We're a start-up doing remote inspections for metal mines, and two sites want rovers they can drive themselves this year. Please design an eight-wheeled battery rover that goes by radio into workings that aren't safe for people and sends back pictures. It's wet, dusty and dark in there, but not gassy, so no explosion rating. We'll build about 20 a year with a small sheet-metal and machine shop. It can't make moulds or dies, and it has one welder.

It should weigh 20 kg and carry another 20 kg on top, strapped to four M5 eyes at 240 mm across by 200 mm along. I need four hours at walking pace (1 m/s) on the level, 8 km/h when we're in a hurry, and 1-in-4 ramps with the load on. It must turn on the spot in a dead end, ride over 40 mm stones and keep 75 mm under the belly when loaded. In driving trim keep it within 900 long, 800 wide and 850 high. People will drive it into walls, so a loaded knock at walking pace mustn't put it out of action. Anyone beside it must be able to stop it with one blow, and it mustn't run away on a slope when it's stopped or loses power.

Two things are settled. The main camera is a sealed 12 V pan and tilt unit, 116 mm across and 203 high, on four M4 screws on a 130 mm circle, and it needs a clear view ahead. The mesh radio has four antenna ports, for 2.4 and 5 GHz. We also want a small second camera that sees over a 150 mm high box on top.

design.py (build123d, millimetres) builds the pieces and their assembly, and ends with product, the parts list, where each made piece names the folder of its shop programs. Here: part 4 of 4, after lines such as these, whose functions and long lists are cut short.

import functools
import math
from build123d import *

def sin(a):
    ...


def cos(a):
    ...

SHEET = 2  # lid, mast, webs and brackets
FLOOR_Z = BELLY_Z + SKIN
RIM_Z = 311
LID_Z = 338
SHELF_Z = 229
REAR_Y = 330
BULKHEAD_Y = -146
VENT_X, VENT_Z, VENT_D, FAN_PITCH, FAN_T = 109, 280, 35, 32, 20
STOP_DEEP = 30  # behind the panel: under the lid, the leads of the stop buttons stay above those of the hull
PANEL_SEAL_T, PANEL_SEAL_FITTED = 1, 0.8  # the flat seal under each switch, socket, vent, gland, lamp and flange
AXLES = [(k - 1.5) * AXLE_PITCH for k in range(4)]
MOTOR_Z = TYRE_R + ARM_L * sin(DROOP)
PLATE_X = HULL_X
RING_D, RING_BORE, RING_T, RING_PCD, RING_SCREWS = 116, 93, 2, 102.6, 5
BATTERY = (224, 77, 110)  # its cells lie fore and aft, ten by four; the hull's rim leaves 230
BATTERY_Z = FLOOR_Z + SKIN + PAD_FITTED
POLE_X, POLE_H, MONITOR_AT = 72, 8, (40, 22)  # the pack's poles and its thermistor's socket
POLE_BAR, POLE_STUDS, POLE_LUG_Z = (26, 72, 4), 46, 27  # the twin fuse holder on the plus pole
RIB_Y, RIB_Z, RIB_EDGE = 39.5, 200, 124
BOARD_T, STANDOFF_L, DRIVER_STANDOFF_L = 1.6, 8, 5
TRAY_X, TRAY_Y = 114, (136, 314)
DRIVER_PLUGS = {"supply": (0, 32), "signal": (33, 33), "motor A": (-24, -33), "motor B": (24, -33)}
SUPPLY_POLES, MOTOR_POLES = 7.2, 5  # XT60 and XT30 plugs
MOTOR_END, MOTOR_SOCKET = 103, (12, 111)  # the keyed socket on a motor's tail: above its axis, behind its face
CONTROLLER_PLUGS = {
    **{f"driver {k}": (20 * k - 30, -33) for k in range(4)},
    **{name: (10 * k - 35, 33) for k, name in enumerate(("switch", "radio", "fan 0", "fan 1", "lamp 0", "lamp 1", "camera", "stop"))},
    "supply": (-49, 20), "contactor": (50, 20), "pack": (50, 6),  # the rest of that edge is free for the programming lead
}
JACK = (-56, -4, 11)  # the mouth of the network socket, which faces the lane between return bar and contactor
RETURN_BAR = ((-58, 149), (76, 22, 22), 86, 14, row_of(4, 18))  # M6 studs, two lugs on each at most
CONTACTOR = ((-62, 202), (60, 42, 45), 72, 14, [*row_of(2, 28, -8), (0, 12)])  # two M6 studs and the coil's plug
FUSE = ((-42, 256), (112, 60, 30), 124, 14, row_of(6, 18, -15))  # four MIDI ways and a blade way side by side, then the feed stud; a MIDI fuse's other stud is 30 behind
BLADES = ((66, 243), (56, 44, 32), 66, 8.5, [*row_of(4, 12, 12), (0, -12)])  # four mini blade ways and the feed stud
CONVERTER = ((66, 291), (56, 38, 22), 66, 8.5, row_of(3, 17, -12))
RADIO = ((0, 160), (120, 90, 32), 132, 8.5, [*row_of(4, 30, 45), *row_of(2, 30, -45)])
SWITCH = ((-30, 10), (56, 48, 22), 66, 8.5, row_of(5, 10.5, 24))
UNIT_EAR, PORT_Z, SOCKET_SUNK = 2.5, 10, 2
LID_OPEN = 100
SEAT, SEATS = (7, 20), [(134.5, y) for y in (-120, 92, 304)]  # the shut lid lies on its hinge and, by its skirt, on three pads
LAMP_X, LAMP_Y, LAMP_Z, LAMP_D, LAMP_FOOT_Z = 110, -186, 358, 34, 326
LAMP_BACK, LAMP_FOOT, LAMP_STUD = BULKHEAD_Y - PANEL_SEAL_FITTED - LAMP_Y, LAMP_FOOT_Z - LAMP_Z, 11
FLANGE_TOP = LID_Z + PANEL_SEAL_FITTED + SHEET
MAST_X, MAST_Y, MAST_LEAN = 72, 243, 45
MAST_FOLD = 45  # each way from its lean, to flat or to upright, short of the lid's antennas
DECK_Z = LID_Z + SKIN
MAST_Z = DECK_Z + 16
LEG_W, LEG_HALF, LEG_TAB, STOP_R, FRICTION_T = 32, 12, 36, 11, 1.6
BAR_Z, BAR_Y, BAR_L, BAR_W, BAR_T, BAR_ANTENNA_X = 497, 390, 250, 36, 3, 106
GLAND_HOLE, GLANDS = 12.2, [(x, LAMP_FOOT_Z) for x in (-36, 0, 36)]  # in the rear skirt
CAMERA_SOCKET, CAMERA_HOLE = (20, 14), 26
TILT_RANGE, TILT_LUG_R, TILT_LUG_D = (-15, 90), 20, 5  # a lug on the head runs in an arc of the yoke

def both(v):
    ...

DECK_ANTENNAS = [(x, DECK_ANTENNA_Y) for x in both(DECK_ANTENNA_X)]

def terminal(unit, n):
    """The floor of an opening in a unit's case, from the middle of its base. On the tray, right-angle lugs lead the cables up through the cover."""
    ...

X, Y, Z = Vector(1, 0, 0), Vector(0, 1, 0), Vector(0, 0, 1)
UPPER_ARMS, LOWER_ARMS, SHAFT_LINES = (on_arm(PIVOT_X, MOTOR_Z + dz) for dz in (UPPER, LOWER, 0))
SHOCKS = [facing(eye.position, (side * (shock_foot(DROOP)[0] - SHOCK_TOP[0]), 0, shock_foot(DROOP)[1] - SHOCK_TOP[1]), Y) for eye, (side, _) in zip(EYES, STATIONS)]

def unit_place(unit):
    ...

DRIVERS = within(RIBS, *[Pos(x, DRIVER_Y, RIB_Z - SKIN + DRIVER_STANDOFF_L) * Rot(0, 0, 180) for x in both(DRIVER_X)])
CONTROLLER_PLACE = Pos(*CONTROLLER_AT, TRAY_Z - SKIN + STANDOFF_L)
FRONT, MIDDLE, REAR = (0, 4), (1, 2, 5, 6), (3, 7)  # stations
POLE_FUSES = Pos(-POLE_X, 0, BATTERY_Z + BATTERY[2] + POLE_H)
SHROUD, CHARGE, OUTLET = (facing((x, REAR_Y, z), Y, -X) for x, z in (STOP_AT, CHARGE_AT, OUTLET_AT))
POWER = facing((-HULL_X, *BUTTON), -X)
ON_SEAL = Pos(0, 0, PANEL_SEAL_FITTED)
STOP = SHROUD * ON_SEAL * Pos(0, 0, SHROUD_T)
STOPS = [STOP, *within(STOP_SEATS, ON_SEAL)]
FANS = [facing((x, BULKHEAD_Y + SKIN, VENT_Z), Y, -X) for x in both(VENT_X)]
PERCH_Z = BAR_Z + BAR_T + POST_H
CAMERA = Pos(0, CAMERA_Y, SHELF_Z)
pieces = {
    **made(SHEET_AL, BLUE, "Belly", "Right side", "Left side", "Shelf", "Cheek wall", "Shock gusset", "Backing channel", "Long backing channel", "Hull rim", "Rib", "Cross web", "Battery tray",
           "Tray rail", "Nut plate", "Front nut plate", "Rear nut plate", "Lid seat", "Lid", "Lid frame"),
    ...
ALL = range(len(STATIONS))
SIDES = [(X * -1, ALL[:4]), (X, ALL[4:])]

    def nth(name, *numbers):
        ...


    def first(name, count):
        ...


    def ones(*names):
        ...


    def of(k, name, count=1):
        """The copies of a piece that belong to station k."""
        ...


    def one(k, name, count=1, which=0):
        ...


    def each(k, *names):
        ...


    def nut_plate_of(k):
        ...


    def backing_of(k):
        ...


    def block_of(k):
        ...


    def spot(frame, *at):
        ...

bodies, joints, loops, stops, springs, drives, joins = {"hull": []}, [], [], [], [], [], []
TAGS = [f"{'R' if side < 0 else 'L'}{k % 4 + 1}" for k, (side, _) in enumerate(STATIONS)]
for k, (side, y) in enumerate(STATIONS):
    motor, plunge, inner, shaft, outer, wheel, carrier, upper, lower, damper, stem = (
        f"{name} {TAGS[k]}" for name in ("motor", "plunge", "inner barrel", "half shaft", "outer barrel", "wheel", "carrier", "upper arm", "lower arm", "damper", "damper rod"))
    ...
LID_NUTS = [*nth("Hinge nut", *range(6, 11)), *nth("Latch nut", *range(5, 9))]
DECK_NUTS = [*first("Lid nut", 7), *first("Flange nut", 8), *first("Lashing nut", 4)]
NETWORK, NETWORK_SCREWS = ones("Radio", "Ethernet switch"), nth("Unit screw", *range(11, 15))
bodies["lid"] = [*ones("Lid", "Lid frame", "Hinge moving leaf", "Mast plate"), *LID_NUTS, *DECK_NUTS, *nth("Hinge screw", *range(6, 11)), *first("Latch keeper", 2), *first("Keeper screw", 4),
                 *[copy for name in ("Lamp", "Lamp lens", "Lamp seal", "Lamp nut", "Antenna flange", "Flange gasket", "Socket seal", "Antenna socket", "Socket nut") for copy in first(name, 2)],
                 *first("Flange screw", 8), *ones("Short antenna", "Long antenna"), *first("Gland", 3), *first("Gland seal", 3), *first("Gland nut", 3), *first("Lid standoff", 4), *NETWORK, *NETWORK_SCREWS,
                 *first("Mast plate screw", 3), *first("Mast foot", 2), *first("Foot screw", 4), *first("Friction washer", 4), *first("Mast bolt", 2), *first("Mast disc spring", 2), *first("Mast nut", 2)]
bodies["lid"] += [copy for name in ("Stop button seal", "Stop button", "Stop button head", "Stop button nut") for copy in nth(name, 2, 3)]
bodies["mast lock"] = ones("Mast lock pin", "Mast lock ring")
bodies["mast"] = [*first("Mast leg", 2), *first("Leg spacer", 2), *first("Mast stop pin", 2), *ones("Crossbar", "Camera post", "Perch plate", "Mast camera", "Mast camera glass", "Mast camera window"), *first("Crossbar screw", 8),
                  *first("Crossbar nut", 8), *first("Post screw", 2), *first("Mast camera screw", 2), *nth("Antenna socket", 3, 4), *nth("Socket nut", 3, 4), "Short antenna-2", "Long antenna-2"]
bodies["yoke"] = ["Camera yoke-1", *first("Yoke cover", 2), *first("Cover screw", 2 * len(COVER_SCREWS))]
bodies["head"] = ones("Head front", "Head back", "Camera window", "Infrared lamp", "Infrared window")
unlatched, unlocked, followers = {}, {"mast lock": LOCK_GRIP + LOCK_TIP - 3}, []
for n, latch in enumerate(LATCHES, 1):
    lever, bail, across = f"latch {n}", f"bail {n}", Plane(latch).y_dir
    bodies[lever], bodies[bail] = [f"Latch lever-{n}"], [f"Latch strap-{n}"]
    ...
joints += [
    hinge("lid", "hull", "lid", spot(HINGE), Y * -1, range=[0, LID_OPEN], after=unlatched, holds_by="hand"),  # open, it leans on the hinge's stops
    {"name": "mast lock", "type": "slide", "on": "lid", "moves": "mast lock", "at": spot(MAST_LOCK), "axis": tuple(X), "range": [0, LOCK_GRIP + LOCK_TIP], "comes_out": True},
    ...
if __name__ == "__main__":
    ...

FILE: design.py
    stops += [{"joint": "lid", "at": 0, "between": ones("Lid", "Lid seat")}, {"joint": "lid", "at": LID_OPEN, "between": ones("Hinge moving leaf", "Hinge fixed leaf")},
              *[{"joint": "mast", "at": end, "between": ones("Mast stop pin", "Mast foot")} for end in both(MAST_FOLD)], *[{"joint": "tilt", "at": end, "between": ones("Head front", "Camera yoke")} for end in TILT_RANGE]]
    drives += [{"joint": "pan", "by": ones("Camera deck", "Camera yoke"), "rated": 0.11, "peak": 0.2, "speed": 60, "brake": False},
               {"joint": "tilt", "by": ones("Camera yoke", "Head front"), "rated": 0.085, "peak": 0.15, "speed": 40, "brake": False}]

    WALLS, WALL_NUTS = ones("Right side", "Left side"), (first("Hinge nut", 5), first("Latch nut", 4))
    joins += [[name, wall, "weld"] for name in (*ones("Belly", "Shelf", "Hull rim"), *first("Rib", 2), *first("Cross web", 2)) for wall in WALLS]  # TIG
    joins += [[name, "Belly-1", "weld"] for name in (*ones("Shelf", "Hull rim", "Battery tray"), *first("Rib", 2), *first("Cross web", 2))]
    joins += [[name, "Shelf-1", "weld"] for name in (*first("Cheek wall", 2), "Hull rim-1")]
    joins += [[name, base, "weld"] for name in first("Lid seat", len(SEATS)) for base in ones("Hull rim", "Left side")]
    joins += [[*ones("Lid frame", "Lid"), "weld"], [*ones("Drain valve", "Belly"), "snap"]]
    for n, wall in enumerate(WALLS, 1):
        joins += [[f"Tray rail-{n}", wall, "weld"], [f"Corner guard-{n}", "Belly-1", "glue"], [f"Rib nut-{n}", f"Rib-{n}", "press"], [f"Mast stop pin-{n}", f"Mast leg-{n}", "press"]]
        joins += [[name, base, "weld"] for name in of(n - 1, "Shock gusset", 2) for base in (wall, "Shelf-1", f"Cheek wall-{n}", backing_of(FRONT[n - 1]))]
        joins += [[name, f"Rib-{n}", "press"] for name in of(n - 1, "Driver standoff", 8)]
        joins += [[name, f"Rib-{n}", "glue"] for name in of(n - 1, "Heat pad", 2)]
        joins += [[name, f"Tray rail-{n}", "press"] for name in of(n - 1, "Rail nut", 2)]
        joins += [[name, wall, "press"] for name in WALL_NUTS[n - 1]]
        joins.append([f"Vent filter-{n}", "Shelf-1", "glue"])
    joins += [[name, base, "press"] for names, base in ((DECK_NUTS + LID_NUTS + first("Lid standoff", 4), "Lid-1"), (first("Shelf nut", 4), "Shelf-1"), (first("Controller standoff", 4) + first("Unit nut", 10), "Electronics tray-1")) for name in names]
    joins += [[*ones(a, b), "glue"] for a, b in (("Lid gasket", "Hull rim"), ("Battery pad", "Battery tray"), ("Strap pad", "Battery strap"))]
    # The pin bands hold by their own stretch

    # ---- Order of assembly
    def put(names, way=None, travel=0):
        names = [names] if isinstance(names, str) else list(names)
        return {"put": names, "from": tuple(way), "travel": travel} if way is not None else {"put": names}

    def via(names, *moves):
        return {"put": [names] if isinstance(names, str) else list(names), "path": [tuple(m) for m in moves]}

    def group(name, *steps):
        return {"group": name, "steps": list(steps)}

    def inside(names, move):
        """Down through the hull's opening, then sideways into place."""
        return via(names, move, Z * 250)

    def at_all(stations, name, count=1, which=None):
        return [copy for k in stations for n, copy in enumerate(of(k, name, count)) if which is None or n in which]

    order = [
        *[group(f"nut plate {TAGS[k]}", put(nut_plate_of(k)), put(of(k, "Wall nut", 3)[1:], -out, 10)) for out, ks in SIDES for k in ks],
        *[group(f"backing {TAGS[k]}", put(backing_of(k)), put(of(k, "Backing nut", 2), -out, 10)) for out, ks in SIDES for k in ks],
        *[group(name, put(wall), put(at_all(ks, "Wall nut", 3, [0]) + nuts, -out, 10), *[put(f"@nut plate {TAGS[k]}", -out, 10) for k in ks], *[put(f"@backing {TAGS[k]}", -out, 10) for k in ks[1:]])
          for name, wall, nuts, (out, ks) in zip(("right side", "left side"), WALLS, WALL_NUTS, SIDES)],
        *[group(f"rail {n}", put(f"Tray rail-{n}"), put(of(n - 1, "Rail nut", 2), -Z, 10)) for n in (1, 2)],
        *[group(f"rib {n}", put(f"Rib-{n}"), put([*of(n - 1, "Driver standoff", 8), f"Rib nut-{n}"], -Z, 130)) for n in (1, 2)],
        group("shelf", put("Shelf-1"), put(first("Shelf nut", 4), -Z, 20), put(first("Cheek wall", 2), Z, 100)),
        put("Belly-1"), put("Battery tray-1", Z, 260), put("@rib 1", Z, 260), put("@rib 2", Z, 260), put(first("Cross web", 2), Z, 260),
        put("@right side", -X, 40), put("@left side", X, 40), *[inside(f"@rail {n}", out * -15) for n, (out, _) in enumerate(SIDES, 1)],
        put("@shelf", Z, 120), *[put(f"@backing {TAGS[k]}", Z, 100) for k in FRONT], put(first("Shock gusset", 4), Z, 100), put("Hull rim-1", Z, 30), put(first("Lid seat", len(SEATS)), Z, 20),
        *[via(f"Fan-{n}", Y * 25, out * -25, Z * 100) for n, (out, _) in enumerate(SIDES, 1)], put(first("Fan screw", 4), -Y, 160), via(first("Vent filter", 2), Y * -15, Z * 80),
    ]

    for out, ks in SIDES:
        across, along = Y * out.X, Plane(SHAFT_LINES[ks[0]]).x_dir
        for k in ks:
            tag, down = TAGS[k], Plane(SHOCKS[k]).z_dir
            order += [
                group(f"shaft {tag}", put(one(k, "Half shaft")), put(of(k, "Joint barrel", 2), Y, 20)),
                group(f"hub {tag}", put(one(k, "Hub carrier")), put([one(k, "Hub bearing outer", 2, 1), one(k, "Hub bearing inner", 2, 1)], -out, 45), put(one(k, "Bearing spacer"), -out, 40),
                      put([one(k, "Hub bearing outer", 2), one(k, "Hub bearing inner", 2)], -out, 30), put(one(k, "Hub circlip"), -out, 25),
                      *[put([one(k, "Carrier bush", 2, n), one(k, "Lower bush", 4, 2 + n)], across * way, 20) for n, way in enumerate(both(1))]),
                group(f"cup {tag}", put(one(k, "Drive cup")), put(one(k, "Cup plug"), out, 20)),
                # All presses of a corner are made on the bench. The cup goes home to its shoulder while a tube backs the bearing's inner ring through the open plate
                group(f"corner {tag}", put(one(k, "Station plate")), put(each(k, "Cup bearing outer", "Cup bearing inner"), -out, 20), put(one(k, "Shaft seal"), out, 40),
                      *[put([one(k, "Plate bush", 2, n), one(k, "Lower bush", 4, n)], across * way, 40) for n, way in enumerate(both(1))], put(f"@cup {tag}", out, 40),
                      put(one(k, "Plate O-ring"), -out, 10), put(each(k, "Gearbox", "Wheel motor", "Motor shaft"), -out, 30), put(of(k, "Motor screw seal", 4), out, 45), put(of(k, "Motor screw", 4), out, 45),
                      put(one(k, "Cup screw"), across, 40),
                      put(f"@shaft {tag}", out, 25), put(one(k, "Cross pin", 2), -Z, 50), via(one(k, "Pin band", 2), out * 8, Z * -3.4, along * 150),
                      put(one(k, "Stub axle"), out, 20), put(one(k, "Cross pin", 2, 1), Z, 30), put(one(k, "Pin band", 2, 1), out, 70), put(f"@hub {tag}", out, 80),
                      put(one(k, "Drive pin"), Z, 30), put(one(k, "Hex driver"), out, 40), put(one(k, "Lower arm"), -Z, 60), put(one(k, "Upper arm"), Z, 40),
                      put([*of(k, "Fork pin", 3), one(k, "Long pin")], Y, 65), put([*of(k, "Fork clip", 3), one(k, "Lower clip", 2)], -along, 12)),
                group(f"shock {tag}", put(each(k, "Damper body", "Damper rod")), put(one(k, "Spring"), down, 170),
                      via(one(k, "Spring perch"), down * -2.2, Plane(SHOCKS[k]).y_dir * -30)),
                group(f"wheel {tag}", put(one(k, "Rim")), put(each(k, "Tyre", "Tyre foam"), out, 80), put(one(k, "Inner bead ring"), -out, 20), put(of(k, "Bead screw", 2 * RING_SCREWS)[RING_SCREWS:], -out, 25),
                      put(one(k, "Outer bead ring"), out, 20), put(of(k, "Bead screw", 2 * RING_SCREWS)[:RING_SCREWS], out, 25)),
            ]
        built = lambda name: [f"@{name} {TAGS[k]}" for k in ks]
        order += [
            put([block_of(k) for k in ks], out, 30), put(at_all(ks, "Shock bracket"), out, 30), put(at_all(ks, "Bracket screw", 2), out, 60),
            *[put(name, out, 130) for name in built("corner")], put(of(ks[0] // 4, "Plate screw", 8) + of(ks[0] // 4, "Long plate screw", 4), out, 50),
            *[via(name, Y * 0.1, out * 24, Y * 45, Z * 200) for name in built("shock")], put(at_all(ks, "Shock top pin") + at_all(ks, "Shock foot pin"), Y, 60),
            put(at_all(ks, "Lower clip", 2, [1]), -along, 12), put(at_all(ks, "Top clip"), -X, 12),
            *[put(name, out, 90) for name in built("wheel")], put(at_all(ks, "Wheel washer"), out, 25), put(at_all(ks, "Wheel nut"), out, 25),
        ]
    order += [
        put(first("Cheek louvre", 2), Z, 100), put(first("Louvre screw", 3), -X, 20), put(nth("Louvre screw", 4, 5, 6), X, 20), put(first("Corner guard", 2), -Y, 30), put("Drain valve-1", -Z, 10),
        put(first("Heat pad", 4), Z, 140), put(first("Driver board", 4), Z, 140), put(first("Driver screw", 16), Z, 140), put(first("Tray buffer", 4), Z, 160),
        group("tray", put("Electronics tray-1"), put(first("Controller standoff", 4) + first("Unit nut", 10), -Z, 20), put(ones("Return bar", "Contactor", "Fuse box", "Blade fuse box", "Converter", "Controller board"), Z, 60),
              put(first("Unit screw", 10) + first("Controller screw", 4), Z, 60)),
        put("@tray", Z, 140), put(first("Tray screw", 4), Z, 140),
        put(ones("Stop button seal", "Charge socket seal", "Outlet vent seal"), Y, 10), put("Stop shroud-1", Y, 20), put(ones("Stop button", "Stop button head"), Y, 100), put("Charge socket-1", Y, 30),
        put(ones("Outlet vent", "Outlet vent filter"), Y, 30), put("Stop button nut-1", -Y, 50), put(ones("Charge socket nut", "Outlet vent nut"), -Y, 25),
        put("Power switch seal-1", -X, 10), put(ones("Power switch", "Power switch cap"), -X, 45), put("Power switch nut-1", X, 35),
        put("Battery pad-1", Z, 220), put("Battery-1", Z, 220), group("strap", put("Battery strap-1"), put("Strap pad-1", -Z, 60)), put("@strap", Z, 130), put(first("Strap screw", 2), Z, 130),
        put("Pole fuses-1", Z, 110), put("Pole screw-1", Z, 110),
        put("Camera O-ring-1", Z, 100), put([*ones("Camera plate", "Camera base", "Camera deck"), *bodies["yoke"], *bodies["head"]], Z, 120), put(first("Shelf screw", 4), Z, 220),
        put("Lid gasket-1", Z, 40),
        group("mast camera", put("Perch plate-1"), put("Camera post-1", -Z, 20), put("Post screw-2", Z, 20), put(ones("Mast camera", "Mast camera glass", "Mast camera window"), Z, 20), put(first("Mast camera screw", 2), -Z, 35)),
        group("mast", put("Crossbar-1"), put(first("Mast leg", 2), -Z, 20), put(first("Crossbar screw", 8), Z, 20), put(first("Crossbar nut", 8), -Z, 7), put("@mast camera", Z, 20), put("Post screw-1", -Z, 20),
              put(nth("Antenna socket", 3, 4), Z, 30), put(nth("Socket nut", 3, 4), -Z, 25), put(["Short antenna-2", "Long antenna-2"], Z, 20), put(first("Leg spacer", 2), (0, sin(MAST_LEAN), -cos(MAST_LEAN)), 30)),
        group("lid", put("Lid-1"), put(DECK_NUTS, -Z, 30), put(first("Lid standoff", 4), Z, 15), put(LID_NUTS[:5], X, 8), put(LID_NUTS[5:], -X, 8), put("Lid frame-1", -Z, 20),
              put("Mast plate-1", Z, 20), put(first("Mast foot", 2), Z, 20), put(first("Mast plate screw", 3) + first("Foot screw", 4), Z, 60),
              put(first("Gland seal", 3), Y, 10), put(first("Gland", 3), Y, 20), via(first("Gland nut", 3), Y * -20, Z * -30),
              put("@mast", Z, 60), put(first("Friction washer", 4), -Y, 35), put(first("Mast bolt", 2), -X, 55), put(first("Mast disc spring", 2), X, 20), put(first("Mast nut", 2), X, 20),
              put(first("Mast stop pin", 2), -X, 45), put(bodies["mast lock"], X, 55),
              put(first("Flange gasket", 2), Z, 20), put(first("Antenna flange", 2), Z, 20), put(first("Flange screw", 8), Z, 20), put(first("Socket seal", 2), Z, 20), put(first("Antenna socket", 2), Z, 30),
              put(first("Socket nut", 2), -Z, 30), put(ones("Short antenna", "Long antenna"), Z, 20),
              put(first("Lamp seal", 2), -Y, 10), put(ones("Lamp", "Lamp lens"), -Y, 50), put(["Lamp-2", "Lamp lens-2"], -Y, 50), via(first("Lamp nut", 2), Y * 18, Z * -30),
              put(nth("Stop button seal", 2, 3), Z, 10), put(nth("Stop button", 2, 3) + nth("Stop button head", 2, 3), Z, 60), put(nth("Stop button nut", 2, 3), -Z, 50),
              put(NETWORK, -Z, 40), put(NETWORK_SCREWS, -Z, 40), put(first("Latch keeper", 2), X, 15), put(first("Keeper screw", 4), X, 15)),
        put("@lid", Z, 60), put(ones("Hinge fixed leaf", "Hinge moving leaf"), -X, 20), put(first("Hinge screw", 10), -X, 20),
        *[via([f"Latch bracket-{n}", f"Latch lever-{n}", f"Latch strap-{n}"], Z * 2.2, X * 20) for n in (1, 2)], put(first("Latch screw", 4), X, 20),
    ]

    # ---- Electrics
    # Battery rail: lithium-ion pack, 11.1 V (9 to 12.6), 120 A and 240 A for 10 s. Both of its fuses stand on the plus pole; all returns meet on the return bar, which a 16 mm2 lead joins to the minus pole.
    # Drive rail: 125 A slow fuse, 16 mm2 to the 200 A contactor and on to the fuse box, then a 50 A fuse and a 6 mm2 pair for each of the four driver boards. Eight motors take 88 A rated and 200 A at their peak.
    # Small rail: 30 A fuse, 6 mm2 to the blade fuse box: 10 A for the electronics, 10 A for the charge socket, 1 A for the lead that brings the pack's voltage to the controller.
    # Electronics rail: 10 A fuse, power switch, converter, 12 V 5 A to the controller board, which makes 5 V and 3.3 V for itself.
    # Live rail: 12 V 2.5 A from the controller, through the three stop buttons in series and a latch that only a fresh command sets. It feeds the contactor's coil, the drive rail's precharge, the brake relays and the pan and tilt camera.
    # Wheel motors: one MOSFET bridge each, 11 A rated and limited to 25 A (6 N m), by a 2.5 mm2 pair with an XT30 plug at both ends, long enough to come out through the wall with its motor.
    # Brakes: a relay for each motor on the driver board, which shorts it whenever the live rail is off.
    # Driver leads: ten ways, for ground, forward, reverse, the board's current and temperature, the live rail, and each motor's own current and cut-off. The controller holds the sum of the currents to 110 A, or 200 A for 5 s.
    # Jammed wheel: the controller sums each motor's heat from its own current. At 25 A it cuts that motor alone after 5 s and tries again after 20, which keeps the winding at its rated 21 W; the others drive on.
    # Stop buttons: a lead to the controller from the rear wall and one from the pair on the lid; its board joins them in series and reads them. Each button drops the live rail, so all ten drives, and leaves the radio and the mast camera alive. Releasing it starts nothing.
    # Contactor: a pair for its coil. The lead that precharges the drive rail and shows a welded contact starts behind the fuse box's 2 A fuse.
    # Battery monitor: a pair to the pack's thermistor, which is insulated from the cells.
    # Pan and tilt camera: its own drivers, sensors and infrared lamp are inside; supply from the live rail, data and commands from the Ethernet switch, in one keyed plug under the shelf.
    # Mast camera: Ethernet switch. Lamps: a switched 12 V output of the controller. Fans, radio and Ethernet switch: its steady 12 V outlets.
    # Plugs at the controller, one kind for each pin-out: steady outlets JST XH with two ways, contactor with three, pack with four; lamps JST PH; pan and tilt camera JST XA; stop button Molex Micro-Fit.
    # The two fans blow filtered air in at the front, over the drivers and the tray, and out through the vent in the rear wall.
    # Antennas: a coaxial lead each to the radio, which hangs under the lid with the Ethernet switch.
    # Leads are tied to stick-on mounts and to the mast's windows; the ties are not drawn
    def run(d, body, *corners):
        """Points along straight lines, with each corner rounded."""
        corners = [Vector(c) for c in corners]
        ways = [(b - a).normalized() for a, b in zip(corners, corners[1:])]
        points = [(corners[0], ways[0])]
        for corner, a, b in zip(corners[1:], ways, ways[1:]):
            lead = 3.2 * d * math.tan(math.radians(a.get_angle(b)) / 2)
            points += [(corner - a * lead, a), (corner + b * lead, b)] if lead > 0.2 else []
        points.append((corners[-1], ways[-1]))
        kept = [p for p, after in zip(points, points[1:]) if (after[0] - p[0]).length > 0.3] + points[-1:]
        return [[body, tuple(at), tuple(way)] for at, way in kept]

    def cable(d, colour, *runs):
        """Each run is a body and its corners; between two runs the cable hangs free."""
        return {"d": d, "finish": f"{colour} rubber", "through": [point for body, *corners in runs for point in run(d, body, *corners)]}

    def socket_of(case, n, beside=0):
        return Vector(spot(unit_place(case), *terminal(case, n))) + Y * beside

    def plug(name, beside=0):
        return Vector(spot(CONTROLLER_PLACE, *CONTROLLER_PLUGS[name], BOARD_T)) + Y * beside

    def driver_plug(n, name, along=0):
        x, y = DRIVER_PLUGS[name]
        return Vector(spot(DRIVERS[n], x + along, y, BOARD_T))

    def rise(at, z):
        return [at, Vector(at.X, at.Y, z)]

    def drop(z, at):
        return rise(at, z)[::-1]

    def arch(d, colour, start, z, end):
        return cable(d, colour, ("hull", *rise(start, z), *drop(z, end)))

    def forward(start, high, lane, y):
        """From the tray past the battery, to y."""
        return [*rise(start, high), (lane, LANE_FROM, high), (lane, y, high)]

    def on_leg(x, along, above):
        return Vector(x, MAST_Y + along * cos(MAST_LEAN) - above * sin(MAST_LEAN), MAST_Z + along * sin(MAST_LEAN) + above * cos(MAST_LEAN))

    def past_hinge(x, y):
        """A hanging loop beside the lid's hinge, from y toward the rear: its last corners on the lid, and its first in the hull."""
        far = y + LID_LOOP
        return [(x, y, UNDER_LID), (x, y + 14, UNDER_LID - 26)], [(x, far - 14, RIM_Z - 20), (x, far, RIM_Z + 6), (x + 50, far - 10, LOOM_Z)]

    LANE_FROM, FLANGE_GAP, UNDER_LID, LID_LOOP, LOOM_Z, LEAD_Z = 90, (RIB_EDGE + TRAY_Y[0]) / 2, LAMP_FOOT_Z, 180, 284, LID_Z - STANDOFF_L - PORT_Z
    main_lug, small_lug = Vector(spot(POLE_FUSES, 0, POLE_STUDS / 2 + 10, POLE_LUG_Z)), Vector(spot(POLE_FUSES, 10, -POLE_STUDS / 2, POLE_LUG_Z))
    minus_pole, monitor, lug_z = POLE_FUSES.position + X * 2 * POLE_X, Vector(*MONITOR_AT, BATTERY_Z + BATTERY[2] + 4), main_lug.Z
    switch_back = [Vector(spot(POWER * ON_SEAL, 0, 0, -32)) + Y * dy for dy in both(4)]
    charge_back = [Vector(spot(CHARGE * ON_SEAL, dx, 0, -20)) for dx in both(2)]
    stop_back, jack = Vector(spot(STOP, 0, 0, -STOP_DEEP)), Vector(spot(CONTROLLER_PLACE, *JACK))
    cables = [
        cable(8, "red", ("hull", main_lug, main_lug + Y * 40, *drop(lug_z, socket_of(CONTACTOR, 0)))), arch(8, "red", socket_of(CONTACTOR, 1), lug_z, socket_of(FUSE, 5)), arch(8, "black", minus_pole, lug_z, socket_of(RETURN_BAR, 1)),
        cable(5, "red", ("hull", small_lug, (88, small_lug.Y, lug_z), (88, 160, lug_z), *drop(lug_z, socket_of(BLADES, 4)))),
        *[cable(2.5, "red", ("hull", *rise(start, 274), (-70, end.Y, 274), end + X * 14, end)) for start, end in zip((socket_of(BLADES, 0), socket_of(CONVERTER, 0)), switch_back)],
        arch(2.5, "black", socket_of(RETURN_BAR, 2, -2), 246, socket_of(CONVERTER, 1)), arch(4, "black", socket_of(CONVERTER, 2), 240, plug("supply")),
        *[cable(2.5, colour, ("hull", start, start - Y * 25, *drop(start.Z, end))) for colour, start, end in zip(("red", "black"), charge_back, (socket_of(BLADES, 1), socket_of(RETURN_BAR, 2, 2)))],
        cable(3, "yellow", ("hull", stop_back, stop_back - Y * 25, *drop(stop_back.Z, plug("stop", 2)))),
        arch(3, "yellow", plug("contactor", 1.25), 246, socket_of(CONTACTOR, 2)), arch(1.6, "red", plug("contactor", -2.5), 228, socket_of(FUSE, 4)),
        arch(3, "grey", plug("pack", 2.5), 246, monitor), arch(1.6, "red", plug("pack", -3.75), 232, socket_of(BLADES, 2)),
    ]
    for n, board_place in enumerate(DRIVERS):
        side, end = (math.copysign(1, v) for v in tuple(board_place.position)[:2])
        way = (3, 0, 1, 2)[n]  # from right to left, so that no two leads cross
        feeds = ((5, "red", socket_of(FUSE, way), driver_plug(n, "supply", -SUPPLY_POLES / 2), 264, 108),
                 (5, "black", socket_of(RETURN_BAR, 3 * (way > 1), 2.6 * -end), driver_plug(n, "supply", SUPPLY_POLES / 2), 240, 108),
                 (4.5, "grey", plug(f"driver {way}"), driver_plug(n, "signal"), 234, 126))
        for d, colour, start, at, high, lane in feeds:
            cables.append(cable(d, colour, ("hull", *(rise(start, high) if end > 0 else forward(start, high, side * lane, at.Y)), *drop(high, at))))
        near_and_far = sorted(("motor A", "motor B"), key=lambda name: -abs(driver_plug(n, name).X))
        for name, axle, beside in zip(near_and_far, AXLES[2:], both(2)):
            for colour, pole in (("red", -1), ("black", 1)):  # over the flange's edge, along the floor and up between the motors' tails
                start, tail_at = driver_plug(n, name, pole * MOTOR_POLES / 2), Vector(side * (PLATE_X - MOTOR_SOCKET[1]), end * axle + pole * MOTOR_POLES / 2, MOTOR_Z + MOTOR_SOCKET[0])
                x, y, low = side * (7 + 2 * pole), end * (FLANGE_GAP + beside), FLOOR_Z + 5 + 2 * pole * side * end
                top = (start.X + side * 20, y, start.Z + 25)
                cables.append(cable(3.5, colour, ("hull", *rise(start, top[2]), top, (*top[:2], low), (x, y, low), (x, tail_at.Y, low), (x, tail_at.Y, tail_at.Z), tail_at)))
    for n, fan in enumerate(FANS):
        at = Vector(spot(fan, 0, -20, FAN_T / 2))
        cables.append(cable(2, "black", ("hull", *forward(plug(f"fan {n}"), 251, math.copysign(96, at.X), -100), *drop(251, at))))

    def to_camera(start, lane, pole):
        at, y, low = Vector(spot(CAMERA, 4 * pole, 0, -CAMERA_SOCKET[1])), -FLANGE_GAP - 4, SHELF_Z - 45
        return [*start, (lane, LANE_FROM, LOOM_Z), (lane, y, LOOM_Z), (lane, y, low), *drop(low, at)]

    cables.append(cable(3, "black", ("hull", *to_camera(rise(plug("camera"), LOOM_Z), 20, 1))))

    # Past the hinge: the lamps' leads, which come through their hollow studs, the supply of switch and radio, and the data of controller and camera
    for n, x in enumerate(both(LAMP_X)):
        on_lid, in_hull = past_hinge(-110 + 5 * n, BULKHEAD_Y + 50)
        across = [(x, BULKHEAD_Y + 25, UNDER_LID), (on_lid[0][0], BULKHEAD_Y + 25, UNDER_LID)] if n else []
        cables.append(cable(3, "black", ("lid", (x, BULKHEAD_Y + LAMP_STUD - 2, UNDER_LID), *across, *on_lid), ("hull", *in_hull, *drop(LOOM_Z, plug(f"lamp {n}")))))
    looms = ((3, "black", socket_of(SWITCH, 4), 42, drop(LOOM_Z, plug("switch"))), (4, "blue", socket_of(SWITCH, 3), 48, [*drop(LOOM_Z, jack - X * 32), jack + X * 8]),
             (4, "blue", socket_of(SWITCH, 2), 54, to_camera([], -24, -1)), (3, "black", socket_of(RADIO, 5), 82, drop(LOOM_Z, plug("radio"))))
    for n, (d, colour, start, y, onward) in enumerate(looms):
        lane = -98 + 4.5 * n
        on_lid, in_hull = past_hinge(lane, 100)
        cables.append(cable(d, colour, ("lid", start, (start.X, y + 6, LEAD_Z), (lane, y, UNDER_LID), *on_lid), ("hull", *in_hull, *onward)))

    # The stop buttons on the lid: the right one's lead hangs past the hinge, and the left one's joins it
    right_back, left_back = (Vector(spot(place, 0, 0, -STOP_DEEP)) for place in STOPS[1:])
    start, end, lane = right_back - X * 2, right_back + X * 2, -101.5
    cables.append(cable(3, "yellow", ("lid", start, start - Z * 12, (lane, -88, start.Z - 12), (lane, -80, start.Z - 12)),
                        ("hull", *past_hinge(lane, BULKHEAD_Y + 50)[1], *drop(LOOM_Z, plug("stop", -2)))))
    cables.append(cable(3, "yellow", ("lid", left_back, left_back - Z * 11, end - Z * 11, end)))

    # On the lid: the radio's data, the antennas and the mast camera
    start, end = socket_of(SWITCH, 0), socket_of(RADIO, 4)
    cables.append(cable(4, "blue", ("lid", start, start + Y * 25, end - Y * 25, end)))
    for (x, y), end in zip(DECK_ANTENNAS, (socket_of(RADIO, 3), socket_of(RADIO, 0))):
        pin = Vector(x, y, FLANGE_TOP + PANEL_SEAL_FITTED - 19)
        cables.append(cable(3, "black", ("lid", *rise(pin, 308), (x / 2 + end.X / 2, end.Y + 22, 308), end + Y * 22, end)))
    port = socket_of(SWITCH, 1)
    inside_lid = ([socket_of(RADIO, 2) + Y * 30, socket_of(RADIO, 2)], [(80, 220, UNDER_LID), (80, 95, UNDER_LID), port + Y * 40, port], [socket_of(RADIO, 1) + Y * 30, socket_of(RADIO, 1)])
    eye_z = PERCH_Z + SHEET + 16
    for (x, z), d, onward in zip(GLANDS, (3, 4, 3), inside_lid):
        side, near = math.copysign(1, x), x or 28
        if x:
            up_mast = [(side * BAR_ANTENNA_X, BAR_Y, BAR_Z - 16), (side * BAR_ANTENNA_X, BAR_Y, BAR_Z - 42), on_leg(side * 54, 150, -22), on_leg(side * 54, 115, 0), on_leg(side * 54, 62, 0), on_leg(near, 36, 14)]
        else:
            up_mast = [(58, BAR_Y, eye_z), (82, BAR_Y, eye_z), (82, BAR_Y - 34, eye_z - 18), on_leg(MAST_X, 160, LEG_HALF + 2.3), on_leg(MAST_X, 85, LEG_HALF + 2.3), on_leg(near, 42, 18)]
        low, turn = DECK_Z + d / 2 + 0.3, REAR_Y + 24 + 3.2 * d
        cables.append(cable(d, "black", ("mast", *up_mast, on_leg(near, 18, 14 if x else 18)),
                            ("lid", (near, MAST_Y + 16, low), (near, MAST_Y + 34, low), (x, REAR_Y - 20, z + 6.6 * d), (x, turn, z + 6.6 * d), (x, turn, z), (x, REAR_Y - 30, z), *onward)))

    level = {f"lower arm {tag}": 0 for tag in TAGS}
    product = {
        "name": "Eight-wheeled mine inspection rover",
        "yearly": 20,
        "pieces": pieces, "bodies": bodies, "joins": joins, "joints": joints, "loops": loops, "followers": followers, "stops": stops, "springs": springs, "drives": drives, "cables": cables, "order": order,
        "rolls": {"along": [0, -1, 0], "wheels": [[f"wheel {TAGS[k]}", one(k, "Tyre")] for k in ALL]},
        "tools": [{"on": "Lid-1", "at": [0, 0, LID_Z], "payload_kg": 20}],
        "carries": [{"on": ["Lid-1"], "newtons": 200}],
        "spec": {"grams": 20000, "size": [704, 778, 746], "volts": 11.1, "watts": 153, "run_hours": 4},
        "show": [
            {"move": {**level, "roll": 400, "pan": 50}, "seconds": 1.6},
            {"move": {**level, "lower arm R1": 26, "lower arm L2": 20, "tilt": 60}, "seconds": 1},
            {"move": {**level, "lower arm R2": 26, "lower arm L3": 20, "pan": -70}, "seconds": 1.2},
            {"move": {**level, **unlocked}, "seconds": 0.4},
            {"move": {"tilt": -10, "mast": MAST_FOLD}, "seconds": 0.8},
            {"move": {"pan": 0, "tilt": 0, "mast": 0}, "seconds": 0.8},
            {"move": {"roll": 0, "mast lock": 0}, "seconds": 1},
        ],
    }
